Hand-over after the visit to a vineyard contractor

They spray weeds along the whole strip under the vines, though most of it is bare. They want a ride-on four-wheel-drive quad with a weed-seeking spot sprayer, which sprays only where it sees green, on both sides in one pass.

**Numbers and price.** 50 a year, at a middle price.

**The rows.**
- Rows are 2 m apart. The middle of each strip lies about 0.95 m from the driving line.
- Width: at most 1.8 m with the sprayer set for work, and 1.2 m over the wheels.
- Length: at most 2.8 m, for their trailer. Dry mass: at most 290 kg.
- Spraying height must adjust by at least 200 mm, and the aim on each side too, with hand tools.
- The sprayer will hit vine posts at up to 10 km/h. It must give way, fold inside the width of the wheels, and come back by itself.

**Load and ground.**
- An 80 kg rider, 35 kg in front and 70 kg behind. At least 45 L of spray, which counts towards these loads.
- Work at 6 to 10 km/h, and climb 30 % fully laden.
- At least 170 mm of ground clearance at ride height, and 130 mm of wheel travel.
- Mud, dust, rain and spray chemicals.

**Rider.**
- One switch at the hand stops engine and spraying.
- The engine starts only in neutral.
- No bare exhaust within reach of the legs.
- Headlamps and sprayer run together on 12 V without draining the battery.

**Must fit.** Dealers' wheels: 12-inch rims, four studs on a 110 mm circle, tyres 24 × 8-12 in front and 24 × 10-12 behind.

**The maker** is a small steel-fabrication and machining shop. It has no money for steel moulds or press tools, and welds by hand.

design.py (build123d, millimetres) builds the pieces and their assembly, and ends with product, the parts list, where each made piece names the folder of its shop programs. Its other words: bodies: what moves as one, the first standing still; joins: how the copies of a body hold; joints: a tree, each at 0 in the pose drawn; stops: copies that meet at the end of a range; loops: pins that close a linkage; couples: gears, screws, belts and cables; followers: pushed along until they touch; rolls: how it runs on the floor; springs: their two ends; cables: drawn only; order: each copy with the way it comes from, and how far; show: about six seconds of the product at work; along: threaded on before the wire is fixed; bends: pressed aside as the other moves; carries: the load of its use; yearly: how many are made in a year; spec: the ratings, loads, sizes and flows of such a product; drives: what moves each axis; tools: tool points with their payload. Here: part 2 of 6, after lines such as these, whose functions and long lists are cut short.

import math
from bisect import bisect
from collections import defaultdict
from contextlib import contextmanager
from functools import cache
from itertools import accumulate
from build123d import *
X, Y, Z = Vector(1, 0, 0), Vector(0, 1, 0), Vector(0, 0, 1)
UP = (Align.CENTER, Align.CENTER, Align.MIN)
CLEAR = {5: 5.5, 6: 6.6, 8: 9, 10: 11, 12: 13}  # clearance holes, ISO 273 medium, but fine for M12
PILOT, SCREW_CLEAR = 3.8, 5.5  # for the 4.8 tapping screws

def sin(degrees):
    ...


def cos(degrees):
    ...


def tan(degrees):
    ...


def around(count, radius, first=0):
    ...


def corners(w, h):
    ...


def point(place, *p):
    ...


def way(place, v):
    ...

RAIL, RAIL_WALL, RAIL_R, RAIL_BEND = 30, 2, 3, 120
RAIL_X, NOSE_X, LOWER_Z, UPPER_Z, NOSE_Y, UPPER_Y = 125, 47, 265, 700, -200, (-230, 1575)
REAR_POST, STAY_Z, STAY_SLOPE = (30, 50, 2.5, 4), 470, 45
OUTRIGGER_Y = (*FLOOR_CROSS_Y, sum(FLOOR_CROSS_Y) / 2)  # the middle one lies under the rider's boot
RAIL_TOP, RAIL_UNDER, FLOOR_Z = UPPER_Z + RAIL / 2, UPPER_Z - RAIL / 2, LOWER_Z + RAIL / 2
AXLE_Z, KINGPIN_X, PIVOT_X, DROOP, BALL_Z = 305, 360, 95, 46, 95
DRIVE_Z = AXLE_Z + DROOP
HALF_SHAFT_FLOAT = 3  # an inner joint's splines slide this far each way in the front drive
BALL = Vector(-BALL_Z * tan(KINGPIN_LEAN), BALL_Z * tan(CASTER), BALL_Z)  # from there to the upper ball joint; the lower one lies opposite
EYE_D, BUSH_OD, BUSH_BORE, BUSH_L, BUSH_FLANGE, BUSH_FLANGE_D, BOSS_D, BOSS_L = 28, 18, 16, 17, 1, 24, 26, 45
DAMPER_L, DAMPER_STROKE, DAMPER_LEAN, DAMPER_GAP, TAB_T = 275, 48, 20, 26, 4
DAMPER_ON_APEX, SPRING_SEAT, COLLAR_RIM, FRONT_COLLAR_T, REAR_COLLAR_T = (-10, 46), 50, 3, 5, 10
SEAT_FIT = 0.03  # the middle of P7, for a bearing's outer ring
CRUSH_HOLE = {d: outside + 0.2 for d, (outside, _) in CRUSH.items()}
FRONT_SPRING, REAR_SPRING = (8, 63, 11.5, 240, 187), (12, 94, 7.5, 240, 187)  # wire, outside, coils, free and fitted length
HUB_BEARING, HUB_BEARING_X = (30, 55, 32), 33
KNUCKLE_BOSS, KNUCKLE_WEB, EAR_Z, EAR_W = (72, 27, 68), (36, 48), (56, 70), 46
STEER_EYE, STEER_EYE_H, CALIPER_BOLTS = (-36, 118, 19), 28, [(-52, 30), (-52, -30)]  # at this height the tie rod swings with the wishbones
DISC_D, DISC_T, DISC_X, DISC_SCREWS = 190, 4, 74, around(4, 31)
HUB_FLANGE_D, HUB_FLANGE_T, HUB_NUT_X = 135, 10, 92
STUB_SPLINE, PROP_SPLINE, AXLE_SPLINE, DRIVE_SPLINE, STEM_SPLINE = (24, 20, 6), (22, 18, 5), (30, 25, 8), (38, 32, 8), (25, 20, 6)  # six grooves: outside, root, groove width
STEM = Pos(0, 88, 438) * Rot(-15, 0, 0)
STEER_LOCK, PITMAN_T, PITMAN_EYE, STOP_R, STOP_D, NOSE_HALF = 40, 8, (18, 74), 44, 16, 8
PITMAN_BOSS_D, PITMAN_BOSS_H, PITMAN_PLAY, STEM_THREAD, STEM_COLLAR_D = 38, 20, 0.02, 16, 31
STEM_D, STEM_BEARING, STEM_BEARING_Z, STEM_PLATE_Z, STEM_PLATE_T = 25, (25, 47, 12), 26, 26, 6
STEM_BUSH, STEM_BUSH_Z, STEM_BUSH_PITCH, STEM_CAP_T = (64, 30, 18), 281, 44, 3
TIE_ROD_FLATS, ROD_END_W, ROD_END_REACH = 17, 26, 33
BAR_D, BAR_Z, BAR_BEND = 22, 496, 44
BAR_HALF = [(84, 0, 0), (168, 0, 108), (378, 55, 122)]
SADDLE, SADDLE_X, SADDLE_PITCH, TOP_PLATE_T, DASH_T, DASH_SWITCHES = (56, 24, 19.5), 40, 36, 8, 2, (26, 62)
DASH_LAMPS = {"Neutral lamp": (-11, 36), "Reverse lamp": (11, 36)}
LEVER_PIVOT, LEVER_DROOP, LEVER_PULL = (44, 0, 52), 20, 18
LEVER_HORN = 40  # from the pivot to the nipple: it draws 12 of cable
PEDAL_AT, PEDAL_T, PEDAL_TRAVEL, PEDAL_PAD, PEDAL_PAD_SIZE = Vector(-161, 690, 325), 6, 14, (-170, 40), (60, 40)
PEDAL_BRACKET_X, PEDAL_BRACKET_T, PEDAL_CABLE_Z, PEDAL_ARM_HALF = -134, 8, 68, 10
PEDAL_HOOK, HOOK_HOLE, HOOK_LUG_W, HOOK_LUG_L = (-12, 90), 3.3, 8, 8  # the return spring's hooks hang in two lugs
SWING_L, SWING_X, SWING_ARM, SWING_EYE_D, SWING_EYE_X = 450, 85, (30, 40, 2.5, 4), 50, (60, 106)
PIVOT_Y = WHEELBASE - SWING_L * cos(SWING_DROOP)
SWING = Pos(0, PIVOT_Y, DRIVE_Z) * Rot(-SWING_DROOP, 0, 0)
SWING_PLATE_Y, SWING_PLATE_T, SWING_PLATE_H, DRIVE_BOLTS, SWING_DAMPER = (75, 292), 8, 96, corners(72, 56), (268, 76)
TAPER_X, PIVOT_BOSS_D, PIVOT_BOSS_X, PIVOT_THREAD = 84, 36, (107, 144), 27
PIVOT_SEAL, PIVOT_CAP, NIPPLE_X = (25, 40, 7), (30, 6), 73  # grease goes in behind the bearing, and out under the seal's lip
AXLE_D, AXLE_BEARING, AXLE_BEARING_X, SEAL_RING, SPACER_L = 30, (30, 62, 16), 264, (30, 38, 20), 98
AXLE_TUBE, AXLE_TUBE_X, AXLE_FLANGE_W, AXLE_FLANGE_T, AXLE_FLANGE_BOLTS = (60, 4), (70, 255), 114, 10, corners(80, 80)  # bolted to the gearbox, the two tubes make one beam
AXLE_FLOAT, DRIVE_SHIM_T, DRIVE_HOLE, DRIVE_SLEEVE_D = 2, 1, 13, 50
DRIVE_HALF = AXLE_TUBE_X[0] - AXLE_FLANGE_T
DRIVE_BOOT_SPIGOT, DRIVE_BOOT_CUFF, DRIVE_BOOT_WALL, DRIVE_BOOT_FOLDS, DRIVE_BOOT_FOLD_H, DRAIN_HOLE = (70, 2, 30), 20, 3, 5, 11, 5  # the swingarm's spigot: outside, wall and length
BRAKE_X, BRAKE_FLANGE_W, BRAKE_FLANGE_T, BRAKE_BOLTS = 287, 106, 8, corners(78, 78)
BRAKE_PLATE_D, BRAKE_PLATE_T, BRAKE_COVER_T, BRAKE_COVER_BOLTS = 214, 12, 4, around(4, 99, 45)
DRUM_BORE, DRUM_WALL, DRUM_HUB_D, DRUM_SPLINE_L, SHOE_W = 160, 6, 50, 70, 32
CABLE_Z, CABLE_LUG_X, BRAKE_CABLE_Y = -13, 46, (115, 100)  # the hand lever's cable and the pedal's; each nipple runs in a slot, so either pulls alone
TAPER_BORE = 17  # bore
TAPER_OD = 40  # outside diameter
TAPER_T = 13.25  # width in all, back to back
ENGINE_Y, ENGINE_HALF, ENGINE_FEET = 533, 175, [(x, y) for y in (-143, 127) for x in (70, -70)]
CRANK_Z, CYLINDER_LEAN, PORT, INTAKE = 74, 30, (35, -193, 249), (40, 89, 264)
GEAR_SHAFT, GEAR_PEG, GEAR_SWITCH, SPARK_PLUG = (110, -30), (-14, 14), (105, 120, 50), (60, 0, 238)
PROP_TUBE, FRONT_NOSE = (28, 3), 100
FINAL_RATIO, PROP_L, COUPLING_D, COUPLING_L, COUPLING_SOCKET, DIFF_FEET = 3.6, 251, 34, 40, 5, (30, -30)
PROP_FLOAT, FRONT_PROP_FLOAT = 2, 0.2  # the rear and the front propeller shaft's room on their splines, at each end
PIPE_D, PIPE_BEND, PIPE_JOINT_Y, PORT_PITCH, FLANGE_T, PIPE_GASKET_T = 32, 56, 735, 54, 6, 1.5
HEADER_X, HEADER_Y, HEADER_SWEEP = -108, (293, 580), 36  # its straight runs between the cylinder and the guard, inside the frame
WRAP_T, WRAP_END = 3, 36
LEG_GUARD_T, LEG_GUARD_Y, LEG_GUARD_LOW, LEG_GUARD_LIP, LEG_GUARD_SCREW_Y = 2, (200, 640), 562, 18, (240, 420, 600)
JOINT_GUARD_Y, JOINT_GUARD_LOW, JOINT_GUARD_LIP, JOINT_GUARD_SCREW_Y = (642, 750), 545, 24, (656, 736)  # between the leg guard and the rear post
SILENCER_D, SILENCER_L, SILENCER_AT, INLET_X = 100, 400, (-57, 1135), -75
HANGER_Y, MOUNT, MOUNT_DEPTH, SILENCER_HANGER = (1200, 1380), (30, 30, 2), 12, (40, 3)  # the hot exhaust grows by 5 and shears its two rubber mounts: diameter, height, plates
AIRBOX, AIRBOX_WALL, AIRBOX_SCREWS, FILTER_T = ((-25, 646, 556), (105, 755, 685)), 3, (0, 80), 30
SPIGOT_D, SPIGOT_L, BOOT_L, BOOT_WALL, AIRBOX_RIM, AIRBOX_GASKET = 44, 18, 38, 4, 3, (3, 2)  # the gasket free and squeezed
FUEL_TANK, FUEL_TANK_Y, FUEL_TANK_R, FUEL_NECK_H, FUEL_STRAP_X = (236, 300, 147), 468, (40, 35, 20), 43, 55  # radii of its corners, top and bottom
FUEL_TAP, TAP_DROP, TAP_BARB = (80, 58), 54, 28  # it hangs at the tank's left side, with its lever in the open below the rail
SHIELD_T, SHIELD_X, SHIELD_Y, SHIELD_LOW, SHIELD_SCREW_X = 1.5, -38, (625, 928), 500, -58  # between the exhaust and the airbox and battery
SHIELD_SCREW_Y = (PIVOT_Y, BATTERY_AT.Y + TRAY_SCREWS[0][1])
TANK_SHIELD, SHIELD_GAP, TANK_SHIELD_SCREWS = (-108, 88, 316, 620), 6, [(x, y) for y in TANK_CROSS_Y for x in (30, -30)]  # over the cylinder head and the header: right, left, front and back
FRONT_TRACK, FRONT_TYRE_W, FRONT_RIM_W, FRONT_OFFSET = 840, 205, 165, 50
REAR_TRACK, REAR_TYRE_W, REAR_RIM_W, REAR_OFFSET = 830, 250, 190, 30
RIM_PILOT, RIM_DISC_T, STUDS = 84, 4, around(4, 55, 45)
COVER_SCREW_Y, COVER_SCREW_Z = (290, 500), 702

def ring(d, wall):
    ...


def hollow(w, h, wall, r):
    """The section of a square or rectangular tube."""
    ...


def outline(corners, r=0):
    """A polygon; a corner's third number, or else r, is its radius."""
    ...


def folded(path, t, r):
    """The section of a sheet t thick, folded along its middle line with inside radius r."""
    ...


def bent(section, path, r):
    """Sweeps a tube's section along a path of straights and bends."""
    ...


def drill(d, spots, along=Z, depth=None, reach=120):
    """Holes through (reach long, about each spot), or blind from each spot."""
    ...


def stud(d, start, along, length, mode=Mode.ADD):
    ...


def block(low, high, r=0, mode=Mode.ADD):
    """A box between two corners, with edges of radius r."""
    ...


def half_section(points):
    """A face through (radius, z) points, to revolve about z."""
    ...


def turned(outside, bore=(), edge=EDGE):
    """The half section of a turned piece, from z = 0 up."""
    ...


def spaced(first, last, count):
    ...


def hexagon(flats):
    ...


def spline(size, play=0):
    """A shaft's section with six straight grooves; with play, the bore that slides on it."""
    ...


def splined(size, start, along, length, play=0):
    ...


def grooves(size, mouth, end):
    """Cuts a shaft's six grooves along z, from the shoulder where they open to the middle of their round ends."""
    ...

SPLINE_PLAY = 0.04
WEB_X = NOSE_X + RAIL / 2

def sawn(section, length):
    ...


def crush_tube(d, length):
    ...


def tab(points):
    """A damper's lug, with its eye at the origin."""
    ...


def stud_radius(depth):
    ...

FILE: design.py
@cache
def knuckle_casting():
    """The left one."""
    (d, inner, outer), (back, front), (x, y, z) = KNUCKLE_BOSS, KNUCKLE_WEB, STEER_EYE
    (fore, aft), (low, high) = (BALL.Y - EAR_W / 2, BALL.Y + EAR_W / 2), EAR_Z
    with BuildPart() as p:
        stud(d, (inner, 0, 0), X, outer - inner)
        extrude(Plane.YZ.offset(back) * outline([(fore, high), (fore, 50, 6), (-64, 44, 11), (-64, -44, 11), (-aft, -50, 4), (-aft, -high), (-fore, -high), (-fore, -45, 10), (46, -12, 10), (46, z + 7), (aft, 48, 10), (aft, high)]), front - back, dir=X)
        fillet(p.edges(Select.LAST).filter_by(GeomType.CIRCLE).filter_by(lambda e: e.length > 3 * d), 2)
        for level in (1, -1):
            tip, middle = level * BALL.X - 17, level * BALL.Y
            extrude(Pos(0, 0, level * low) * outline([(tip, middle - EAR_W / 2, 20), (back + 1, middle - EAR_W / 2), (back + 1, middle + EAR_W / 2), (tip, middle + EAR_W / 2, 20)]), level * (high - low))
        fillet(p.edges().filter_by(Axis.Y).filter_by_position(Axis.X, back - 0.1, back + 0.1).filter_by(lambda e: abs(e.center().Z) > d / 2 + 18), 2)
        extrude(Pos(0, 0, z) * outline([(inner, 20), (front, 20), (front, y + 12, 5), (x + 4, y + 12), (x + 4, y - 12), (inner - 18, 76, 20), (inner, 40)]), 7, both=True)
        extrude(Pos(0, 0, z) * outline([(x - 12, y - 12, 11.9), (back + 1, y - 12), (back + 1, y + 12), (x - 12, y + 12, 11.9)]), STEER_EYE_H / 2, both=True)
        arm = p.edges().filter_by(Plane.XY).filter_by(lambda e: abs(abs(e.center().Z - z) - 7) < 0.05)
        fillet(arm.filter_by(lambda e: (y - 13 < (c := e.center()).Y < y + 5 and c.X < back + 2) or (abs(c.X - back) < 0.1 and c.Y < 50)), 1)
        drill(HUB_BEARING[1] - 10, [(outer, 0, 0)], X)
    return p.part


@cache
def knuckle():
    _, outside, width = HUB_BEARING
    with BuildPart() as p:
        add(knuckle_casting())
        drill(outside - 6, [(HUB_BEARING_X, 0, 0)], X, 60)
        drill(outside - SEAT_FIT, [(HUB_BEARING_X + width, 0, 0)], -X, HUB_BEARING_X + width - KNUCKLE_BOSS[1])
        drill(58, [(HUB_BEARING_X, 0, 0)], -X, 2.15)  # circlip groove to DIN 472
        for level in (1, -1):
            with Locations(Plane(Vector(BALL.X, BALL.Y, EAR_Z[1]) * level, z_dir=-Z * level)):
                Cone(stud_radius(0), stud_radius(EAR_Z[1] - EAR_Z[0]), EAR_Z[1] - EAR_Z[0], align=UP, mode=Mode.SUBTRACT)
        drill(10.2, [STEER_EYE])
        drill(CLEAR[8], [(KNUCKLE_WEB[0], *at) for at in CALIPER_BOLTS], X, reach=30)
    return p.part


def make_left_knuckle():
    return knuckle()


def make_right_knuckle():
    return mirrored(knuckle())


WHEEL_FACE = FRONT_TRACK / 2 - KINGPIN_X + FRONT_OFFSET
HUB_START = HUB_BEARING_X + 0.5
FRONT_HUB = ([(HUB_BEARING[0] + 0.01, HUB_BEARING[2] - 0.5), (38, DISC_X - HUB_BEARING_X - HUB_BEARING[2]), (44, DISC_T), (80, WHEEL_FACE - HUB_FLANGE_T - DISC_X - DISC_T), (HUB_FLANGE_D, HUB_FLANGE_T), (RIM_PILOT - 0.2, RIM_DISC_T)],
             [(STUB_SPLINE[1], HUB_NUT_X - HUB_START), (46, WHEEL_FACE + RIM_DISC_T - HUB_NUT_X)])
SPACER_X = AXLE_BEARING_X + AXLE_BEARING[2] + SEAL_RING[2]
REAR_HUB_X = SPACER_X + SPACER_L
REAR_HUB_L = REAR_TRACK / 2 + REAR_OFFSET + RIM_DISC_T - REAR_HUB_X
REAR_HUB = [(50, REAR_HUB_L - HUB_FLANGE_T - RIM_DISC_T), (HUB_FLANGE_D, HUB_FLANGE_T), (RIM_PILOT - 0.2, RIM_DISC_T)], [(AXLE_SPLINE[1], REAR_HUB_L)]


def make_front_hub():
    with BuildPart() as p:
        revolve(turned(*FRONT_HUB), Axis.Z)
        extrude(spline(STUB_SPLINE, SPLINE_PLAY), HUB_NUT_X - HUB_START, mode=Mode.SUBTRACT)
        drill(10, STUDS, reach=200)
        drill(8, DISC_SCREWS, reach=200)
    return p.part


def make_rear_hub():
    with BuildPart() as p:
        revolve(turned(*REAR_HUB), Axis.Z)
        extrude(spline(AXLE_SPLINE, SPLINE_PLAY), REAR_HUB_L, mode=Mode.SUBTRACT)
        drill(10, STUDS)
    return p.part


def make_brake_disc():
    with BuildPart() as p:
        extrude(ring(DISC_D, (DISC_D - 44.3) / 2), DISC_T)
        drill(8.4, DISC_SCREWS)
        drill(20, around(8, 55, 22.5))
        drill(7, around(16, 82))
    return p.part


def make_caliper():
    with BuildPart() as p:
        extrude(Plane.YZ.offset(KNUCKLE_WEB[1]) * outline([(-70, -36, 4), (-70, 36, 4), (-108, 36, 14), (-119, 0, 60), (-108, -36, 14)]), 51, dir=X)
        for y, z in CALIPER_BOLTS:
            extrude(Plane.YZ.offset(KNUCKLE_WEB[1]) * outline([(-74, z - 10), (y + 10, z - 10, 9), (y + 10, z + 10, 9), (-74, z + 10, 3)]), 18, dir=X)
        stud(42, (KNUCKLE_WEB[1], -92, 0), -X, 20)  # the piston's housing
        drill(DISC_D + 4, [(DISC_X - 0.3, 0, 0)], X, DISC_T + 0.6)
        drill(8, [(KNUCKLE_WEB[1], *at) for at in CALIPER_BOLTS], X, 18)
    return p.part


def damper_eye(z):
    stud(26, (0, 0.2 - DAMPER_GAP / 2, z), Y, DAMPER_GAP - 0.4)


def make_damper_body(wire, outside, *_):
    """With the seat for a spring of that wire and outside diameter."""
    top, seat, spigot = DAMPER_L - 62 - DAMPER_STROKE, outside / 2 + COLLAR_RIM, outside / 2 - wire - 1
    with BuildPart() as p:
        revolve(half_section([(0, 8), (10, 8), (10, 22), (18, 26), (18, SPRING_SEAT - 5), (seat, SPRING_SEAT - 5), (seat, SPRING_SEAT), (spigot, SPRING_SEAT), (spigot, SPRING_SEAT + 6), (18, SPRING_SEAT + 10), (18, top),
                              (6.05, top), (6.05, 110 + DAMPER_STROKE), (15, 110 + DAMPER_STROKE), (15, 48), (0, 48)]), Axis.Z)
        damper_eye(0)
        drill(10.1, [(0, 0, 0)], Y)
    return p.part


def make_damper_rod(collar_t):
    """With its piston and its rubber bump stop."""
    collar = SPRING_SEAT + FRONT_SPRING[4]
    with BuildPart() as p:
        revolve(half_section([(0, 100), (14.95, 100), (14.95, 110), (6, 110), (6, DAMPER_L - 62), (12, DAMPER_L - 62), (17, collar - 3), (6, collar - 3), (6, collar + collar_t - 2), (9, collar + collar_t - 2), (9, collar + collar_t), (12, collar + collar_t), (12, DAMPER_L - 16), (8, DAMPER_L - 8), (0, DAMPER_L - 8)]), Axis.Z)
        block((0, -6.05, collar + collar_t - 2), (12, 6.05, collar + collar_t + 2))  # this lug lies in the collar's slot
        damper_eye(DAMPER_L)
        drill(10.1, [(0, 0, DAMPER_L)], Y)
    return p.part


def spring_collar(spring, t):
    r = spring[1] / 2 + COLLAR_RIM
    with BuildPart() as p:
        with BuildSketch():
            Circle(r)
            with Locations((r, 0)):
                SlotCenterToCenter(2 * r, 12.4, mode=Mode.SUBTRACT)
            Circle(9.15, mode=Mode.SUBTRACT)  # the spring holds it on the rod's spigot
        extrude(amount=t)
    return p.part


def make_front_spring_collar():
    return spring_collar(FRONT_SPRING, FRONT_COLLAR_T)


def make_rear_spring_collar():
    return spring_collar(REAR_SPRING, REAR_COLLAR_T)


def make_front_spring():
    return coil(*FRONT_SPRING)


def make_rear_spring():
    return coil(*REAR_SPRING)


HALF_SHAFT = Vector(KINGPIN_X - PIVOT_X, 0, -DROOP)


def joint_bell():
    """A constant-velocity joint's outer member, with its mouth toward -z; the six balls that carry the torque are inside the unit"""
    with BuildPart() as p:
        Sphere(32)
        Sphere(24.04, mode=Mode.SUBTRACT)
        revolve(half_section([(0, 0), (40 * sin(62), -40 * cos(62)), (40 * sin(62), -40), (0, -40)]), Axis.Z, mode=Mode.SUBTRACT)
    return p.part


def make_outer_joint():
    with BuildPart() as p:
        add(joint_bell())
        stud(38, (0, 0, 25), Z, HUB_BEARING_X - 25)
        extrude(Pos(0, 0, HUB_BEARING_X) * spline(STUB_SPLINE), HUB_NUT_X - HUB_BEARING_X - 2)
        stud(16, (0, 0, HUB_NUT_X - 2), Z, 27)
    return p.part


def make_inner_joint():
    shoulder = PIVOT_X - 58 - HALF_SHAFT_FLOAT
    with BuildPart() as p:
        add(joint_bell())
        stud(30, (0, 0, 26), Z, shoulder - 26)
        extrude(Pos(0, 0, shoulder) * spline(STUB_SPLINE), 36 + HALF_SHAFT_FLOAT)
    return p.part


def make_half_shaft():
    with BuildPart() as p:
        stud(18, (0, 0, 0), Z, HALF_SHAFT.length)
        with Locations((0, 0, 0), (0, 0, HALF_SHAFT.length)):
            Sphere(24)
    return p.part


def make_joint_boot():
    folds = [(r, 34 + 7 * k) for k, r in enumerate((24, 28, 19, 23, 15, 18, 12))]
    with BuildPart() as p:
        revolve(half_section([(9, 14), (36, 14), (36, 20), (31, 27), *folds, (12, 86), (9, 86)]), Axis.Z)
        Sphere(32.5, mode=Mode.SUBTRACT)
    return p.part


# ---------------------------------------------------------------- Steering
TIE_INNER = point(STEM, *PITMAN_EYE, -ROD_END_W / 2)
TIE_OUTER = Vector(STEER_EYE) + Vector(KINGPIN_X, 0, AXLE_Z + (STEER_EYE_H + ROD_END_W) / 2)
TIE_ROD_L = (TIE_OUTER - TIE_INNER).length - 2 * ROD_END_REACH
SPIGOT_START, STEM_SHOULDER = -26, STEM_BEARING_Z + STEM_BEARING[2]
STEM_SPIGOT = [(STEM_THREAD, 0.5 - SPIGOT_START), (STEM_BEARING[0] + 0.01, STEM_SHOULDER - 0.5), (STEM_COLLAR_D, 24), (STEM_D - 5.2, 14)]
STEM_GROOVES = [(STEM_SPLINE, STEM_SPIGOT[0][1], PITMAN_BOSS_H + 1 - SPIGOT_START)]
STEM_SPACER = (STEM_COLLAR_D, 2.8)
STEM_HOUSING = [(60, 22)], [(41, 4), (STEM_BEARING[1] - 0.01, 18)]  # seats k5 and K7
TOP_PLATE_Z = BAR_Z - 0.5 - SADDLE[2] - TOP_PLATE_T
HANDLEBAR = [(-x, y, z) for x, y, z in BAR_HALF[::-1]] + BAR_HALF
STOP_PINS = [(s * STOP_R * sin(a := STEER_LOCK + math.degrees(math.asin((NOSE_HALF + STOP_D / 2) / STOP_R))), -STOP_R * cos(a)) for s in (1, -1)]
SADDLE_BOLTS = corners(2 * SADDLE_X, SADDLE_PITCH)


def make_stem_spigot():
    with BuildPart() as p:
        revolve(turned(STEM_SPIGOT), Axis.Z)
        grooves(*STEM_GROOVES[0])
    return p.part


def make_stem_tube():
    return sawn(ring(STEM_D, 2.5), TOP_PLATE_Z - STEM_SHOULDER - STEM_SPIGOT[2][1])


def make_stem_top_plate():
    with BuildPart() as p:
        extrude(outline(corners(2 * SADDLE_X + 28, SADDLE[0] + 4), 10), TOP_PLATE_T)
        drill(8, SADDLE_BOLTS)
        drill(10, [(0, 0)])
    return p.part


def make_stem_spacer():
    return sawn(ring(*STEM_SPACER), STEM_BEARING_Z - PITMAN_BOSS_H)


def make_stem_housing():
    with BuildPart() as p:
        revolve(turned(*STEM_HOUSING), Axis.Z)
        drill(49.5, [(0, 0, 4 + STEM_BEARING[2])], Z, 1.85)  # circlip groove to DIN 472
    return p.part


def make_stem_plate():
    with BuildPart() as p:
        extrude(outline([(-WEB_X, -42, 10), (WEB_X, -42, 10), (WEB_X, 42, 20), (-WEB_X, 42, 20)]), STEM_PLATE_T)
        drill(STEM_HOUSING[0][0][0] + 0.2, [(0, 0)])
    return p.part


def make_stop_pin():
    with BuildPart() as p:
        stud(STOP_D, (0, 0, 0), Z, STEM_PLATE_Z)
    return p.part


def pitman_outline():
    x, y = PITMAN_EYE
    half = [(NOSE_HALF, -52, 4), (NOSE_HALF, -23, 4), (21, -14, 10), (21, 12, 20), (15, y - 26, 12), (x + 15, y - 12, 10), (x + 15, y + 15, 14)]
    return outline(half + [(-a, b, r) for a, b, r in half[::-1]])


def make_pitman_arm():
    """The stem's nut clamps its splined boss against the spacer and the bearing."""
    x, y = PITMAN_EYE
    with BuildPart() as p:
        extrude(pitman_outline(), PITMAN_T)
        stud(PITMAN_BOSS_D, (0, 0, 0), Z, PITMAN_BOSS_H)
        extrude(spline(STEM_SPLINE, PITMAN_PLAY), PITMAN_BOSS_H, mode=Mode.SUBTRACT)
        drill(10.2, [(x, y), (-x, y)])
    return p.part


def saddle(size, seat_d, seat_z, pitch, hole):
    """Half a split clamp or bush, with its seat along y."""
    with BuildPart() as p:
        Box(*size, align=UP)
        drill(seat_d, [(0, 0, seat_z)], Y)
        drill(hole, [(s * pitch / 2, 0) for s in (1, -1)])
    return p.part


def make_stem_bush():
    return saddle(STEM_BUSH, STEM_D + 0.2, STEM_BUSH[2], STEM_BUSH_PITCH, CRUSH_HOLE[8])


def make_stem_bush_sleeve():
    """It takes the bolt's pull, under which the acetal would creep."""
    return crush_tube(8, 2 * STEM_BUSH[2])


def make_stem_bush_cap():
    with BuildPart() as p:
        extrude(outline(corners(*STEM_BUSH[:2]), 4), STEM_CAP_T)
        drill(CLEAR[8], [(s * STEM_BUSH_PITCH / 2, 0) for s in (1, -1)])
    return p.part


def make_bar_clamp():
    return saddle(SADDLE, BAR_D, SADDLE[2] + 0.5, SADDLE_PITCH, CLEAR[8])


def make_tie_rod():
    """The thread at z = 0 is left-handed, so that a spanner on the rod sets the toe."""
    with BuildPart() as p:
        extrude(hexagon(TIE_ROD_FLATS), TIE_ROD_L)
        for end, along in ((0, Z), (TIE_ROD_L, -Z)):
            drill(12, [(0, 0, end)], along, 28)
            drill(10.2, [(0, 0, end)], along, 35)
    return p.part


def make_rod_end_eye():
    """The ball's centre is the origin, and the shank points along +x."""
    with BuildPart() as p:
        Cylinder(16, 10)
        stud(12, (14, 0, 0), X, ROD_END_REACH + 22 - 14)
        Sphere(12.03, mode=Mode.SUBTRACT)
    return p.part


def make_rod_end_ball():
    with BuildPart() as p:
        Sphere(12)
        Cylinder(6.75, ROD_END_W)
        drill(10, [(0, 0)])
    return p.part


def make_handlebar():
    with BuildPart() as p:
        bent(ring(BAR_D, 2), HANDLEBAR, BAR_BEND)
    return p.part


def make_dash_plate():
    with BuildPart() as p:
        extrude(outline([(-56, -30), (56, -30), (56, 90), (-56, 90)], 12), DASH_T)
        drill(CLEAR[8], SADDLE_BOLTS)
        drill(20.3, [(-DASH_SWITCHES[0], DASH_SWITCHES[1])])
        drill(12.2, [DASH_SWITCHES, *DASH_LAMPS.values()])
        drill(26, [(0, 0)])
    return p.part


def make_key_switch():
    with BuildPart() as p:
        revolve(half_section([(0, -30), (10, -30), (10, 0), (14, 0), (13, 6), (0, 6)]), Axis.Z)
        block((-1.5, -11, 5), (1.5, 11, 30), 1.2)
    return p.part


def make_toggle_switch():
    with BuildPart() as p:
        revolve(half_section([(0, -24), (6, -24), (6, 0), (9, 0), (9, 4), (2, 8), (3, 22, 2), (0, 22)]), Axis.Z)
    return p.part


def make_pilot_lamp():
    with BuildPart() as p:
        revolve(half_section([(0, -24), (6, -24), (6, 0), (7, 0), (7, 1.3), (6.3, 2), (4, 2), (4, 3.5, 1.4), (0, 3.5)]), Axis.Z)
    return p.part


def make_lamp_nut():
    with BuildPart() as p:
        extrude(hexagon(15), 2.5)
        drill(12, [(0, 0)])
    return p.part


# The controls slide on to the bar's ends: z runs outward along it, x forward
GRIP_RUN = (Vector(BAR_HALF[2]) - Vector(BAR_HALF[1])).length


def make_grip():
    bore = BAR_D - 0.6  # it is stretched over the bar
    with BuildPart() as p:
        revolve(half_section([(bore / 2, 97), (23, 97), (23, 101), (16, 104), (16, GRIP_RUN - 6), (18, GRIP_RUN - 4), (18, GRIP_RUN + 4, 3), (0, GRIP_RUN + 4), (0, GRIP_RUN), (bore / 2, GRIP_RUN)]), Axis.Z)
    return p.part


def make_switch_cluster():
    with BuildPart() as p:
        block((-27, -26, 62), (24, 26, 96), 10)
        for y in (-13, 0, 13):  # engine stop, lamps and starter
            block((-32, y - 4.5, 66), (-24, y + 4.5, 80), 2)
        block((-33, -10, 84), (-22, 10, 91), 2)  # the slide that sets the indicators to left or right
        drill(BAR_D, [(0, 0, 80)])
    return p.part


def make_thumb_throttle():
    with BuildPart() as p:
        block((-24, -24, 62), (26, 24, 96), 10)
        block((-46, -4, 70), (-20, 4, 82), 3)
        block((-46, -12, 72), (-38, 12, 128), 3)
        drill(BAR_D, [(0, 0, 80)])
    return p.part


def perch(reservoir):
    x, _, z = LEVER_PIVOT
    with BuildPart() as p:
        stud(34, (0, 0, 30), Z, 24)
        block((8, -9, 30), (x + 8, 9, z + 8), 3)
        if reservoir:
            block((19, -22, -22), (59, 22, 36), 5)
            block((44, -6, -34), (56, 6, -20), 2)  # the stop-lamp switch
        else:
            block((x, -9, 24), (x + LEVER_HORN + 9, 9, 37), 3)
            stud(12, (x + LEVER_HORN, 0, 26), -Z, 20)  # the cable's adjuster
            drill(6.2, [(x + LEVER_HORN, 0)])
        block((x - 14, -3.1, z - 14), (x + 10, 3.1, z + 10), mode=Mode.SUBTRACT)
        drill(BAR_D, [(0, 0, 40)])
        drill(6.1, [LEVER_PIVOT], Y)
    return p.part


def make_master_cylinder():
    return perch(True)


def make_brake_perch():
    return perch(False)


def brake_lever(horn):
    x, _, z = LEVER_PIVOT
    with BuildPart() as p:
        extrude(Plane.XZ * outline([(x - 8, z - 8, 6), *horn, (x + 34, z + 40, 40), (x + 32, z + 110, 200), (x + 46, z + 168), (x + 38, z + 170), (x + 22, z + 110, 200), (x + 20, z + 42, 30), (x - 8, z + 8, 6)]), 3, both=True)
        with Locations((x + 42, 0, z + 170)):
            Sphere(9)
        stud(6, (x, -9, z), Y, 18)
    return p.part


def make_front_brake_lever():
    x, _, z = LEVER_PIVOT
    return brake_lever([(x + 14, z - 8, 8)])


def make_rear_brake_lever():
    x, _, z = LEVER_PIVOT
    return brake_lever([(x + LEVER_HORN + 7, z - 8, 4), (x + LEVER_HORN + 7, z + 5, 4), (x + 22, z + 12, 6)])


PEDAL_TAB_Y = PIVOT_Y - REAR_POST[1] / 2 - TAB_T
PEDAL_SPRING = (1.5, 14, 16, 52, PEDAL_TAB_Y - HOOK_LUG_L - PEDAL_AT.Y - PEDAL_HOOK[0])  # wire, outside, coils, free and fitted length


def pedal_foot(y, turned_by):
    """A round foot that meets the outrigger at y when the pedal has turned so far."""
    return Vector(y - PEDAL_AT.Y, FLOOR_Z + 6 - PEDAL_AT.Z).rotate(Axis.Z, -turned_by)


def make_brake_pedal():
    """Its tail lies on one outrigger at rest, and its foot meets the next at full travel."""
    (y, z), half, top, (hook_y, hook_z), r = PEDAL_PAD, PEDAL_ARM_HALF, PEDAL_CABLE_Z + 8, PEDAL_HOOK, HOOK_LUG_W / 2
    root = hook_y - HOOK_LUG_L
    tail, foot = pedal_foot(OUTRIGGER_Y[1] - 8, 0), pedal_foot(OUTRIGGER_Y[2] + 3, PEDAL_TRAVEL)
    with BuildPart() as p:
        with BuildSketch():
            add(outline([(y - 18, z), (y - 18, z - 12, 6), (foot.X - 14, 2, 6), (foot.X - 5, foot.Y), (foot.X + 5, foot.Y), (foot.X + 16, -6, 6), (-14, -20, 20), (12, -20, 10), (tail.X - 4, tail.Y - 3), (tail.X + 4, tail.Y + 3),
                         (20, 6, 20), (half, 26, 10), (half, top, 4), (root, top, 2), (root, hook_z - r, 2), (hook_y + r, hook_z - r, r - 0.1), (hook_y + r, hook_z + r, r - 0.1),
                         (root - 10, hook_z + r, 8), (root - 10, top - 8, 10), (-half - 4, 50, 10), (-half - 4, 20, 10), (y + 18, z)]))
            with Locations(tail, foot):
                Circle(6)
            Circle(EYE_D / 2 + 0.1, mode=Mode.SUBTRACT)
        extrude(amount=PEDAL_T / 2, both=True)
        drill(6, [(0, PEDAL_CABLE_Z)])  # for the cable's clevis
        drill(HOOK_HOLE, [PEDAL_HOOK])
    return p.part


def make_pedal_pad():
    w, d = PEDAL_PAD_SIZE
    with BuildPart() as p:
        extrude(outline(corners(w, d), 5), TAB_T)
        drill(10, [(s * 12 + 6, 0) for s in (1, -1)])  # they let mud through
    return p.part


def make_pedal_bracket():
    low = FLOOR_Z - PEDAL_AT.Z
    with BuildPart() as p:
        extrude(outline([(-32, low), (32, low), (14, 16, 13), (-14, 16, 13)]), PEDAL_BRACKET_T)
        drill(10.3, [(0, 0)])
    return p.part


def make_pedal_cable_tab():
    """The cable's sheath bears on it at the origin, and the spring's lug is welded on above."""
    post, top = -RAIL_X - PEDAL_AT.X, PEDAL_HOOK[1] - PEDAL_CABLE_Z
    with BuildPart() as p:
        extrude(outline([(-10, -12, 4), (post + 10, -12, 2), (post + 10, top + 10, 2), (-10, top + 10, 4)]), TAB_T)
        drill(6.2, [(0, 0)])
    return p.part


def make_pedal_spring_lug():
    r = HOOK_LUG_W / 2
    with BuildPart() as p:
        extrude(outline([(-r, -r, r - 0.1), (HOOK_LUG_L, -r), (HOOK_LUG_L, r), (-r, r, r - 0.1)]), PEDAL_T / 2, both=True)
        drill(HOOK_HOLE, [(0, 0)])
    return p.part


def make_pedal_spring():
    return coil(*PEDAL_SPRING)


# ---------------------------------------------------------------- Swingarm and rear axle
SWING_EYE = [(SWING_EYE_D, SWING_EYE_X[1] - SWING_EYE_X[0])], [(PIVOT_CAP[0], TAPER_X - SWING_EYE_X[0]), (TAPER_OD - SEAT_FIT, SWING_EYE_X[1] - TAPER_X)]
PIVOT_PIN = [(TAPER_BORE + 0.02, TAPER_T), (PIVOT_SEAL[0], 10), (PIVOT_THREAD, 52), (20, 12)]  # bearing seat, shoulder and seal track, thread, and tail
CUP_D, CUP_L, CUP_SEAT = 74, 36, AXLE_BEARING_X - AXLE_FLOAT - AXLE_TUBE_X[1]
CUP_GROOVE = CUP_SEAT + AXLE_FLOAT + AXLE_BEARING[2]
BEARING_CUP = [(CUP_D, CUP_L)], [(42, 4), (55, CUP_SEAT - 4), (AXLE_BEARING[1] - 0.01, CUP_L - CUP_SEAT)]  # seat K7, in which the free ring can find its place
AXLE_SHOULDER, AXLE_THREAD_L = REAR_HUB_X + REAR_HUB_L - 2, 32
AXLE_END = [(20, AXLE_THREAD_L), (AXLE_D, AXLE_SHOULDER - AXLE_BEARING_X)]
REAR_AXLE, AXLE_HALF = [*AXLE_END, (DRIVE_SPLINE[0], 2 * AXLE_BEARING_X), *AXLE_END[::-1]], AXLE_SHOULDER + AXLE_THREAD_L
AXLE_GROOVES = [(size, AXLE_HALF + mouth, AXLE_HALF + end) for size, mouth, end in (
    (AXLE_SPLINE, -AXLE_SHOULDER, DRUM_SPLINE_L + 4 - REAR_HUB_X),  # the right hub and the brake drum
    (DRIVE_SPLINE, -AXLE_BEARING_X, DRIVE_HALF + 2),  # the gearbox, through which the right half passes
    (AXLE_SPLINE, AXLE_SHOULDER, REAR_HUB_X - 4))]  # the left hub

PROP_COUPLING = [(COUPLING_D, COUPLING_L)], [(PROP_SPLINE[1], COUPLING_L - COUPLING_SOCKET), (PROP_TUBE[0] + 0.1, COUPLING_SOCKET)]
TORQUE_TUBE_D = 50


def make_swing_eye():
    with BuildPart() as p:
        revolve(turned(*SWING_EYE), Axis.Z)
        drill(6, [(0, 0, NIPPLE_X - SWING_EYE_X[0])], X, SWING_EYE_D)
    return p.part


def make_swing_arm():
    with BuildPart() as p:
        extrude(hollow(*SWING_ARM), SWING_L)
        drill(SWING_EYE_D, [(0, 0, 0)], X)
        drill(AXLE_TUBE[0], [(0, 0, SWING_L)], X)
    return p.part


def make_swing_plate():
    half, side = SWING_X - SWING_ARM[0] / 2, SWING_ARM[1] / 2 - 4
    quarter = [(half, side), (52, SWING_PLATE_H / 2, 10)]
    top = quarter + [(-x, *rest) for x, *rest in quarter[::-1]]
    with BuildPart() as p:
        extrude(outline(top + [(-x, -y, *r) for x, y, *r in top]), SWING_PLATE_T)
        drill(TORQUE_TUBE_D - 6, [(0, 0)])
        drill(DRIVE_HOLE, DRIVE_BOLTS)
    return p.part


def make_drive_shim():
    """Picked by thickness to fill the gap that is left once the axle has placed the gearbox."""
    with BuildPart() as p:
        extrude(outline(corners(98, 82), 12), DRIVE_SHIM_T)
        drill(TORQUE_TUBE_D - 6, [(0, 0)])
        drill(DRIVE_HOLE, DRIVE_BOLTS)
    return p.part


def make_front_drive_shim():
    """One lies under each bolt, picked by thickness to bring the gearbox into line with the engine."""
    with BuildPart() as p:
        extrude(outline(corners(52, 28), 4), DRIVE_SHIM_T)
        drill(DRIVE_HOLE, [(0, 0)])
    return p.part


def make_torque_tube():
    """Its y points down, and it drains at its low end."""
    length = SWING_PLATE_Y[1] - SWING_PLATE_Y[0] - SWING_PLATE_T
    with BuildPart() as p:
        extrude(ring(TORQUE_TUBE_D, 3), length / 2, both=True)
        drill(DRAIN_HOLE, [(0, TORQUE_TUBE_D / 2, length / 2 - 10)], Y, reach=10)
    return p.part


def make_boot_spigot():
    return sawn(ring(*DRIVE_BOOT_SPIGOT[:2]), DRIVE_BOOT_SPIGOT[2])


def make_drive_boot():
    """About the swingarm's pivot: a cuff on the crankcase, folds that follow the bend, and a cuff on the swingarm."""
    (d, _, spigot), cuff, aft, steps = DRIVE_BOOT_SPIGOT, DRIVE_BOOT_CUFF, way(SWING, Y), 2 * DRIVE_BOOT_FOLDS
    first, last = Y * (ENGINE_Y + ENGINE_HALF + cuff + 1 - PIVOT_Y), aft * (SWING_PLATE_Y[0] - spigot - 1)
    stations = [(first - Y * cuff, Y, 0)]
    for k, t in enumerate(spaced(0, 1, steps + 1)):
        stations.append((first * (1 - t) ** 2 + last * t ** 2, last * t - first * (1 - t), DRIVE_BOOT_FOLD_H * (k % 2)))
    stations.append((last + aft * cuff, aft, 0))
    with BuildPart() as p:
        for r, mode in ((d / 2 + DRIVE_BOOT_WALL, Mode.ADD), (d / 2 - 0.3, Mode.SUBTRACT)):  # it is stretched over both spigots
            add(Solid.make_loft([Wire.make_circle(r + fold, Plane(at, x_dir=X, z_dir=along)) for at, along, fold in stations], ruled=True), mode=mode)
        for seat, along in ((first - Y * (cuff / 2 + 1), Y), (last + aft * (cuff / 2 + 1), aft)):
            for s in (1, -1):  # a lip to each side of the clip
                extrude(Plane(seat + along * s * 5.2, z_dir=along * s) * ring(d + 2 * DRIVE_BOOT_WALL + 3, 2.5), 2.5)
    return p.part


def make_drive_boot_clip():
    return hose_clip(DRIVE_BOOT_SPIGOT[0] / 2 + DRIVE_BOOT_WALL)


def make_swing_tab():
    (y, z), top = SWING_DAMPER, SWING_PLATE_H / 2
    face, tube = SWING_PLATE_Y[1] - y, math.sqrt(TORQUE_TUBE_D ** 2 - DAMPER_GAP ** 2) / 2 - z
    return tab([(-30, tube), (face, tube), (face, top - z), (face + SWING_PLATE_T, top - z), (13, 15, 14), (-16, 15, 14)])


def make_axle_tube():
    return sawn(ring(*AXLE_TUBE), AXLE_TUBE_X[1] - AXLE_TUBE_X[0])


def axle_flange(t):
    with BuildPart() as p:
        extrude(outline(corners(AXLE_FLANGE_W, AXLE_FLANGE_W), 16), t)
        drill(AXLE_TUBE[0] - 2 * AXLE_TUBE[1], [(0, 0)])
        drill(DRIVE_HOLE, AXLE_FLANGE_BOLTS)
    return p.part


def make_axle_flange():
    return axle_flange(AXLE_FLANGE_T)


def make_flange_shim():
    """Picked by thickness to fill the gap that is left between the gearbox and the right flange."""
    return axle_flange(DRIVE_SHIM_T)


def make_brake_flange():
    with BuildPart() as p:
        extrude(outline(corners(BRAKE_FLANGE_W, BRAKE_FLANGE_W), 13), -BRAKE_FLANGE_T)
        drill(CUP_D + 0.3, [(0, 0)])
        drill(CLEAR[10], BRAKE_BOLTS)
    return p.part


def make_bearing_cup():
    with BuildPart() as p:
        revolve(turned(*BEARING_CUP), Axis.Z)
        drill(65, [(0, 0, CUP_GROOVE)], Z, 2.15)  # circlip groove to DIN 472
    return p.part


def make_pivot_pin():
    with BuildPart() as p:
        revolve(turned(PIVOT_PIN), Axis.Z)
        drill(6, [(0, 0, sum(step[1] for step in PIVOT_PIN) - 6)], X)  # for a tommy bar
    return p.part


def make_rear_axle():
    """Its right end is z = 0."""
    with BuildPart() as p:
        revolve(turned(REAR_AXLE), Axis.Z)
        for spline_grooves in AXLE_GROOVES:
            grooves(*spline_grooves)
    return p.part


def make_axle_spacer():
    return sawn(ring(38, 3.5), SPACER_L)


def make_prop_coupling():
    with BuildPart() as p:
        revolve(turned(*PROP_COUPLING), Axis.Z)
        extrude(spline(PROP_SPLINE, SPLINE_PLAY), COUPLING_L, mode=Mode.SUBTRACT)
    return p.part


def make_prop_tube():
    return sawn(ring(*PROP_TUBE), PROP_L - 2 * (COUPLING_L - COUPLING_SOCKET))


def make_front_prop_tube():
    return sawn(ring(*PROP_TUBE), FRONT_PROP_L - 2 * (COUPLING_L - COUPLING_SOCKET))


# ---------------------------------------------------------------- Bought drive units, modelled by their outsides
def pinion(reach, crown_r):
    """Along +y from the axle's centre, with its splined end at reach."""
    with BuildPart() as p:
        stud(34, Y * (crown_r - 26), Y, 26)
        stud(32, Y * crown_r, Y, 3.8)  # this shoulder and the outer collar locate it in the case's nose
        stud(25, Y * crown_r, Y, reach - crown_r)
        stud(32, Y * reach, -Y, 1.8)
        splined(PROP_SPLINE, Y * reach, Y, 30)
    return p.part


def make_front_drive_case():
    with BuildPart() as p:
        stud(136, -X * 48, X, 96)
        fillet(p.edges().filter_by(GeomType.CIRCLE), 16)
        stud(58, -X * 56, X, 112)
        stud(58, Y * 40, Y, 58)
        block((-26, -45, FLOOR_Z - DRIVE_Z), (26, 45, -42))
        for y, z in around(5, 69, 126):
            if z > -50 and y < 55:
                stud(14, (-30, y, z), X, 24)  # the bosses of the case's bolts
        drill(108, [-X * 36], X, 72)
        drill(40.1, [(0, 0, 0)], X)
        drill(25.1, [Y * 40], Y, 70)
        drill(36, [Y * 40], Y, 14)
        drill(10, [(0, y, FLOOR_Z - DRIVE_Z) for y in DIFF_FEET], Z, 20)
    return p.part


def make_front_drive_pinion():
    return pinion(FRONT_NOSE, 50)


def make_front_drive_output():
    with BuildPart() as p:
        stud(40, -X * 58, X, 116)
        stud(104, -X * 30, X, 12.5)
        splined(STUB_SPLINE, -X * 58, X, 116, SPLINE_PLAY)
    return p.part


REAR_NOSE = SWING_L - SWING_PLATE_Y[1] - SWING_PLATE_T - DRIVE_SHIM_T
DRIVE_FACES = [(DRIVE_HALF, -X), (DRIVE_SHIM_T - DRIVE_HALF, X)]  # where the axle tubes are bolted on, and the way into the case
DRUM_Z = SPACER_X - BRAKE_X
DRUM_END = DRUM_Z + SHOE_W + 1 + DRUM_WALL


def make_rear_drive_case():
    with BuildPart() as p:
        stud(180, -X * 34, X, 78)
        fillet(p.edges().filter_by(GeomType.CIRCLE), 14)
        extrude(Plane.YZ.offset(DRIVE_HALF) * outline(corners(AXLE_FLANGE_W - 4, AXLE_FLANGE_W - 4), 14), 2 * DRIVE_HALF - DRIVE_SHIM_T, dir=-X)
        stud(58, -Y * 60, -Y, REAR_NOSE - 60)
        extrude(Plane.XZ.offset(REAR_NOSE) * outline(corners(98, 82), 12), 20, dir=Y)
        stud(24, (10, 30, 76), Z, 18)  # the filler plug
        drill(144, [-X * 22], X, 58)
        drill(DRIVE_SLEEVE_D + 0.1, [(0, 0, 0)], X, reach=200)
        drill(25.1, [-Y * 60], -Y, REAR_NOSE)
        drill(36, [-Y * 60], -Y, 12)
        drill(10, [(x, -REAR_NOSE, z) for x, z in DRIVE_BOLTS], Y, 20)
        for x, into in DRIVE_FACES:
            drill(10, [(x, *at) for at in AXLE_FLANGE_BOLTS], into, 22)
    return p.part


def make_rear_drive_pinion():
    return pinion(REAR_NOSE + 2, 68)


def make_rear_drive_output():
    """The crown wheel on its sleeve, whose splines slide on the axle's."""
    half = DRIVE_HALF - 2
    with BuildPart() as p:
        stud(DRIVE_SLEEVE_D, -X * half, X, 2 * half)
        stud(140, X * 17.5, X, 14)
        stud(DRIVE_SLEEVE_D + 10, -X * 21.9, X, 57.8)  # its shoulders lie between the case's two bearings
        splined(DRIVE_SPLINE, -X * half, X, 2 * half, SPLINE_PLAY)
    return p.part


def make_brake_plate():
    """The back plate with its two shoes, the cam lever that the cables pull, and the lug that their sheaths bear on."""
    with BuildPart() as p:
        stud(BRAKE_PLATE_D, (0, 0, 0), Z, BRAKE_PLATE_T)
        with BuildSketch(Plane.XY.offset(BRAKE_PLATE_T)):
            add(ring(DRUM_BORE - 1, 14))
            Rectangle(12, DRUM_BORE, mode=Mode.SUBTRACT)
        extrude(amount=SHOE_W)
        stud(20, (0, 70, 0), -Z, -CABLE_Z)  # the cam's shaft
        block((-7, 60, CABLE_Z - 3), (7, 125, CABLE_Z + 3), 2.5)
        block((CABLE_LUG_X - 8, 76, CABLE_Z - 8), (CABLE_LUG_X, 124, 5), 2.5)
        drill(6.2, [(CABLE_LUG_X, y, CABLE_Z) for y in BRAKE_CABLE_Y], -X, 8)
        stud(14, (-26, 80, 0), -Z, 26)  # the stop-lamp switch
        drill(CUP_D + 0.2, [(0, 0)], Z, AXLE_TUBE_X[1] + CUP_L + 0.5 - BRAKE_X)  # the bearing cup centres it
        drill(DRUM_HUB_D + 2, [(0, 0)])
        drill(10, BRAKE_BOLTS, Z, BRAKE_PLATE_T)
        drill(6, BRAKE_COVER_BOLTS, Z, BRAKE_PLATE_T)
    return p.part


def make_brake_drum():
    """The axle's nut clamps it between the seal's ring and the wheel's hub."""
    bore, hub, inside, end = AXLE_D / 2 + SPLINE_PLAY, DRUM_HUB_D / 2, DRUM_BORE / 2, DRUM_Z + SPACER_L
    with BuildPart() as p:
        revolve(half_section([(0, DRUM_Z), (hub, DRUM_Z), (hub, DRUM_END - DRUM_WALL, 4), (inside, DRUM_END - DRUM_WALL), (inside, DRUM_Z), (inside + DRUM_WALL, DRUM_Z),
                              (inside + DRUM_WALL, DRUM_END, 4), (hub, DRUM_END), (hub, end), (0, end)]), Axis.Z)
        drill(2 * bore + 0.1, [(0, 0, DRUM_Z)], Z, SPACER_L - DRUM_SPLINE_L)
        extrude(Pos(0, 0, end) * spline(AXLE_SPLINE, SPLINE_PLAY), -DRUM_SPLINE_L, mode=Mode.SUBTRACT)
    return p.part


def make_brake_cover():
    """Its gasket, and the lip seal that runs on the drum's hub, are drawn as one with it"""
    hub, r, rim, t, end = DRUM_HUB_D / 2 + 0.1, DRUM_BORE / 2 + DRUM_WALL + 2, BRAKE_PLATE_D / 2, BRAKE_PLATE_T, DRUM_END + 3
    with BuildPart() as p:
        revolve(half_section([(hub, end), (r, end, 5), (r, t), (rim, t), (rim, t + BRAKE_COVER_T), (r + 3, t + BRAKE_COVER_T), (r + 3, end + 3, 8), (hub + 8, end + 3, 2), (hub + 8, end + 10, 2), (hub, end + 10)]), Axis.Z)
        drill(CLEAR[6], BRAKE_COVER_BOLTS)
    return p.part


def yoke(reach):
    """A universal joint's fork about the origin: its trunnions lie along x, and its hub toward +y."""
    with BuildPart() as p:
        for s in (1, -1):
            extrude(Plane.YZ.offset(s * 19) * outline([(-11, -11, 10), (26, -11), (26, 11), (-11, 11, 10)]), 9, dir=X * s)
        block((-28, 22, -11), (28, 32, 11))
        stud(34, Y * 24, Y, reach - 24)
        drill(12.05, [(0, 0, 0)], X)
    return p.part


JOINT_REACH = PIVOT_Y - ENGINE_Y - ENGINE_HALF - 3
REAR_PROP_Y = SWING_L - REAR_NOSE - 2 - PROP_FLOAT - PROP_L
YOKE_SHOULDER = REAR_PROP_Y - PROP_FLOAT


def make_engine_yoke():
    with BuildPart() as p:
        add(yoke(JOINT_REACH))
        splined(PROP_SPLINE, Y * JOINT_REACH, -Y, 32, SPLINE_PLAY)
    return p.part


def make_shaft_yoke():
    with BuildPart() as p:
        add(yoke(YOKE_SHOULDER))
        extrude(Plane(Y * YOKE_SHOULDER, z_dir=Y, x_dir=Z) * spline(PROP_SPLINE), 30)
    return p.part


def make_joint_cross():
    with BuildPart() as p:
        block((-10, -8, -10), (10, 8, 10))
        for along in (X, Z):
            stud(12, -along * 28, along, 56)
            stud(15, -along * 18.9, along, 37.8)
    return p.part


FRONT_PROP_Y = FRONT_NOSE + FRONT_PROP_FLOAT
FRONT_PROP_L = ENGINE_Y - ENGINE_HALF - 3 - FRONT_PROP_FLOAT - FRONT_PROP_Y
CYLINDER = Plane((0, 0, CRANK_Z), x_dir=X, z_dir=(0, -sin(CYLINDER_LEAN), cos(CYLINDER_LEAN)))
CRANKCASE = [(-ENGINE_HALF, -63), (ENGINE_HALF, -63), (ENGINE_HALF, 90), (70, 165), (-110, 165), (-ENGINE_HALF, 70)]


@cache
def make_crankcase():
    with BuildPart() as p:
        extrude(Plane.YZ * outline(CRANKCASE, 30), 105, both=True)
        fillet(p.edges().group_by(Axis.X)[0] + p.edges().group_by(Axis.X)[-1], 12)
        for x, y in ENGINE_FEET:
            stud(32, (x, y, FLOOR_Z - DRIVE_Z), Z, 20)
        stud(170, (-100, 0, CRANK_Z), -X, 55)  # the clutch cover
        fillet(p.edges().filter_by(GeomType.CIRCLE).sort_by(Axis.X)[0], 20)
        stud(DRIVE_BOOT_SPIGOT[0], Y * (ENGINE_HALF - 10), Y, DRIVE_BOOT_CUFF + 10)
        drill(DRIVE_BOOT_SPIGOT[0] - 10, [Y * ENGINE_HALF], Y, DRIVE_BOOT_CUFF)
        drill(25.1, [(0, 0, 0)], Y, reach=400)
        drill(10, [(x, y, FLOOR_Z - DRIVE_Z) for x, y in ENGINE_FEET], Z, 22)
    return p.part


def make_cylinder():
    """The finned barrel, the head with its cam cover, and both ports."""
    x, y, z = PORT
    with BuildPart() as p:
        extrude(CYLINDER.offset(70) * outline(corners(112, 104), 30), 150)
        for k in range(10):
            extrude(CYLINDER.offset(134 + 10 * k) * outline(corners(160, 138), 24), 4)
        extrude(CYLINDER.offset(220) * outline(corners(120, 92), 24), 36)
        block((x - 36, y, z - 21), (x + 36, y + 75, z + 21))
        stud(46, (INTAKE[0], -95, INTAKE[2]), Y, 85)
        stud(18, point(Location(CYLINDER), SPARK_PLUG), X, 30)  # the spark plug in its cap
        add(make_crankcase(), mode=Mode.SUBTRACT)
        drill(PIPE_D - 4, [PORT], Y, 30)
        drill(6, [(x + s * PORT_PITCH / 2, y, z) for s in (1, -1)], Y, 18)
    return p.part


def make_carburettor():
    x, mouth, z = INTAKE
    with BuildPart() as p:
        stud(SPIGOT_D, (x, -10, z), Y, mouth + 10)
        stud(56, (x, 36, z), Z, 50)
        block((x - 28, 8, z - 58), (x + 28, 64, z - 10), 10)  # the float bowl
        drill(34, [INTAKE], -Y, 30)
    return p.part


def make_starter_motor():
    with BuildPart() as p:
        stud(60, (-85, 46, 197), X, 85)
        fillet(p.edges().filter_by(GeomType.CIRCLE), 8)
        block((-70, 34, 165), (-10, 58, 180))
    return p.part


def make_range_lever():
    with BuildPart() as p:
        bent(ring(12, 3), [(105, -108, 95), (150, -108, 95), (150, -78, 250), (226, -72, 425)], 24)
        with Locations((226, -72, 436)):
            Sphere(21)
    return p.part


def make_gear_pedal():
    """The toe peg stands high enough over the footwell for a boot to lift it."""
    (ya, za), (yb, zb) = GEAR_SHAFT, GEAR_PEG
    with BuildPart() as p:
        stud(16, (105, ya, za), X, 66)
        extrude(Plane.YZ.offset(163) * outline([(ya + 6, za - 9), (ya + 6, za + 5), (yb - 6, zb + 9), (yb - 6, zb - 5)], 3), 8, dir=X)
        stud(18, (165, yb, zb), X, 55)
    return p.part


def make_gear_switch():
    """On the end of the selector drum: one contact earths its lead in neutral, and another in reverse."""
    with BuildPart() as p:
        stud(30, GEAR_SWITCH, X, 10)
        stud(14, GEAR_SWITCH, X, 16)
    return p.part


def make_output_shaft():
    with BuildPart() as p:
        stud(25, -Y * (ENGINE_HALF + 3), Y, 2 * ENGINE_HALF + 6)
        for s in (1, -1):
            splined(PROP_SPLINE, Y * s * (ENGINE_HALF + 3), Y * s, 30)
    return p.part


# ---------------------------------------------------------------- Exhaust, air, fuel and battery
PORT_AT = Vector(PORT) + Vector(0, ENGINE_Y, DRIVE_Z)
PIPE_START = PORT_AT - Y * PIPE_GASKET_T
PIPE = [(PORT_AT.X, PIPE_START.Y - FLANGE_T), (PORT_AT.X, HEADER_Y[0] - (PORT_AT.X - HEADER_X) / tan(HEADER_SWEEP)), *((HEADER_X, y) for y in HEADER_Y), (INLET_X, 660), (INLET_X, PIPE_JOINT_Y - PIPE_GASKET_T - FLANGE_T)]
LINK_L = SILENCER_AT[1] - 2 - PIPE_JOINT_Y - FLANGE_T
SILENCER_HOLE_X = INLET_X - SILENCER_AT[0]
MOUNT_X = RAIL / 2 - RAIL_X + MOUNT[1]


def make_exhaust_pipe():
    with BuildPart() as p:
        bent(ring(PIPE_D, 2), PIPE, PIPE_BEND)
    return p.part


def make_header_wrap():
    """It keeps the pipe's heat from the guard and the fuel tank."""
    (xa, ya), *bends, (xb, yb) = PIPE
    with BuildPart() as p:
        bent(ring(PIPE_D + 2 * WRAP_T, WRAP_T - 0.1), [(xa, ya - WRAP_END), *bends, (xb, yb - WRAP_END)], PIPE_BEND)
    return p.part


def make_link_wrap():
    return sawn(ring(PIPE_D + 2 * WRAP_T, WRAP_T - 0.1), LINK_L - 2 * WRAP_END)


def make_link_pipe():
    return sawn(ring(PIPE_D, 2), LINK_L)


def exhaust_flange(t):
    with BuildPart() as p:
        extrude(outline([(-46, 0, 9), (0, -30, 22), (46, 0, 9), (0, 30, 22)]), t)
        drill(PIPE_D - 4, [(0, 0)])
        drill(CLEAR[6], [(s * PORT_PITCH / 2, 0) for s in (1, -1)])
    return p.part


def make_exhaust_flange():
    return exhaust_flange(FLANGE_T)


def make_exhaust_gasket():
    return exhaust_flange(PIPE_GASKET_T)


def make_silencer_shell():
    return sawn(ring(SILENCER_D, 1.5), SILENCER_L)


def make_silencer_end():
    with BuildPart() as p:
        stud(SILENCER_D - 1, (0, 0, 0), Z, 2)
        drill(PIPE_D - 4, [(SILENCER_HOLE_X, 0)])
    return p.part


def make_silencer_baffle():
    with BuildPart() as p:
        stud(SILENCER_D - 3.2, (0, 0, 0), Z, 2)
        drill(12, around(8, 34))
    return p.part


def make_tail_pipe():
    return sawn(ring(PIPE_D, 2), 50)


def make_silencer_hanger():
    """Its origin is the middle of its mount's face; its foot lies on the shell's shoulder, at 45 degrees."""
    w, t = SILENCER_HANGER
    seat = Vector(SILENCER_AT[0] - MOUNT_X, PORT_AT.Z - UPPER_Z) + Vector(-cos(45), sin(45)) * (SILENCER_D + t) / 2
    knee, toe = (t / 2, seat.Y + t / 2 - seat.X), (seat.X - 5, seat.Y - 5)
    with BuildPart() as p:
        extrude(Plane.XZ * folded([(t / 2, MOUNT[0] / 2), knee, toe], t, t), w / 2, both=True)
        fillet(p.edges().filter_by(Axis.X).group_by(Axis.Z)[-1], 10)
        drill(CLEAR[8], [(0, 0, 0)], X)
    return p.part


def make_mount_nut_plate():
    """z = 0 lies on the rail."""
    d, _, t = MOUNT
    with BuildPart() as p:
        stud(d - 0.6, (0, 0, 0), Z, t)
        stud(12.5, (0, 0, 0), Z, MOUNT_DEPTH + 1)
        drill(8, [(0, 0)], Z, MOUNT_DEPTH)
    return p.part


def make_mount_rubber():
    d, h, t = MOUNT
    with BuildPart() as p:
        stud(d, (0, 0, t), Z, h - 2 * t)
        drill(12.5, [(0, 0)], Z, MOUNT_DEPTH + 1)
    return p.part


def make_mount_stud_plate():
    d, h, t = MOUNT
    with BuildPart() as p:
        stud(d - 0.6, (0, 0, h), -Z, t)
        stud(8, (0, 0, h), Z, 20)
    return p.part


def make_exhaust_guard():
    """It hangs on the right rail's outer face, between the header and the rider's leg and fender; no finger passes its vents."""
    t, (front, back), top = LEG_GUARD_T, LEG_GUARD_Y, RAIL_TOP - 5
    x = -RAIL_X - (RAIL + t) / 2
    with BuildPart() as p:
        extrude(Plane.XZ.offset(-front) * folded([(x, top), (x, LEG_GUARD_LOW), (x + LEG_GUARD_LIP, LEG_GUARD_LOW)], t, 2 * t), back - front, dir=Y)
        fillet(p.edges().filter_by(Axis.X).group_by(Axis.Z)[-1] + p.edges().filter_by(Axis.Z).group_by(Axis.X)[-1], 8)
        with BuildSketch(Plane.YZ.offset(x)):
            with Locations(*[(y, top) for y in COVER_SCREW_Y]):
                RectangleRounded(30, 46, 10)  # round the cover's bosses
            with Locations((back - 120, RAIL_UNDER - 26)), GridLocations(24, 0, 8, 1):
                SlotOverall(32, 6, rotation=90)
        extrude(amount=t, both=True, mode=Mode.SUBTRACT)
        drill(SCREW_CLEAR, [(x, y, UPPER_Z) for y in LEG_GUARD_SCREW_Y], X, reach=10)
    return p.part


def make_exhaust_joint_guard():
    """It hangs under the right rail, inside the seat's side panel; a screwdriver reaches its screws through the lip."""
    t, (front, back), low = LEG_GUARD_T, JOINT_GUARD_Y, JOINT_GUARD_LOW
    x, top = 3 - RAIL_X - RAIL / 2, RAIL_UNDER - t / 2
    with BuildPart() as p:
        extrude(Plane.XZ.offset(-front) * folded([(x + JOINT_GUARD_LIP, top), (x, top), (x, low), (x + JOINT_GUARD_LIP, low)], t, 2 * t), back - front, dir=Y)
        fillet(p.edges().filter_by(Axis.Z).group_by(Axis.X)[-1], 8)
        with BuildSketch(Plane.YZ.offset(x)):
            with Locations(((front + back) / 2, low + 34)), GridLocations(24, 0, 4, 1):
                SlotOverall(32, 6, rotation=90)
        extrude(amount=t, both=True, mode=Mode.SUBTRACT)
        drill(SCREW_CLEAR, [(-RAIL_X, y, top) for y in JOINT_GUARD_SCREW_Y], reach=10)
        drill(12, [(-RAIL_X, y, low) for y in JOINT_GUARD_SCREW_Y], reach=10)
    return p.part


def make_exhaust_shield():
    t, (front, back) = SHIELD_T, SHIELD_Y
    with BuildPart() as p:
        extrude(Plane.XZ.offset(-front) * folded([(SHIELD_X, SHIELD_LOW), (SHIELD_X, RAIL_UNDER - t / 2), (SHIELD_SCREW_X - 12, RAIL_UNDER - t / 2)], t, 2 * t), back - front, dir=Y)
        extrude(Plane.YZ.offset(SHIELD_X) * outline([(front - 1, SHIELD_LOW - 1), (front + 90, SHIELD_LOW - 1), (front - 1, SHIELD_LOW + 50)]), t, both=True, mode=Mode.SUBTRACT)  # clear of the crankcase
        drill(SCREW_CLEAR, [(SHIELD_SCREW_X, y, RAIL_UNDER) for y in SHIELD_SCREW_Y], reach=10)
    return p.part


def make_tank_shield():
    (right, left, front, back), (x, y) = TANK_SHIELD, FUEL_TAP
    notch = [(left, -18, 4), (x - 18, -18, 10), (x - 18, 18, 10), (left, 18, 4)]  # the fuel tap lifts out with the tank
    with BuildPart() as p:
        extrude(outline([(right, front), (left, front), *((a, FUEL_TANK_Y + y + b, r) for a, b, r in notch), (left, back), (right, back)], 15), SHIELD_T)
        drill(SCREW_CLEAR, TANK_SHIELD_SCREWS)
    return p.part


def make_shield_spacer():
    with BuildPart() as p:
        extrude(ring(12, 3.35), SHIELD_GAP)
    return p.part


AIRBOX_SIZE = Vector(AIRBOX[1]) - Vector(AIRBOX[0])
AIRBOX_AT = Vector(AIRBOX[0]) + Vector(AIRBOX_SIZE.X / 2, AIRBOX_SIZE.Y / 2, AIRBOX_SIZE.Z)
AIRBOX_LID_SCREWS = corners(AIRBOX_SIZE.X - 12, AIRBOX_SIZE.Y - 12)
AIRBOX_TOP = (AIRBOX_SIZE.X + 2 * AIRBOX_RIM, AIRBOX_SIZE.Y + 2 * AIRBOX_RIM, 0, 10 + AIRBOX_RIM)
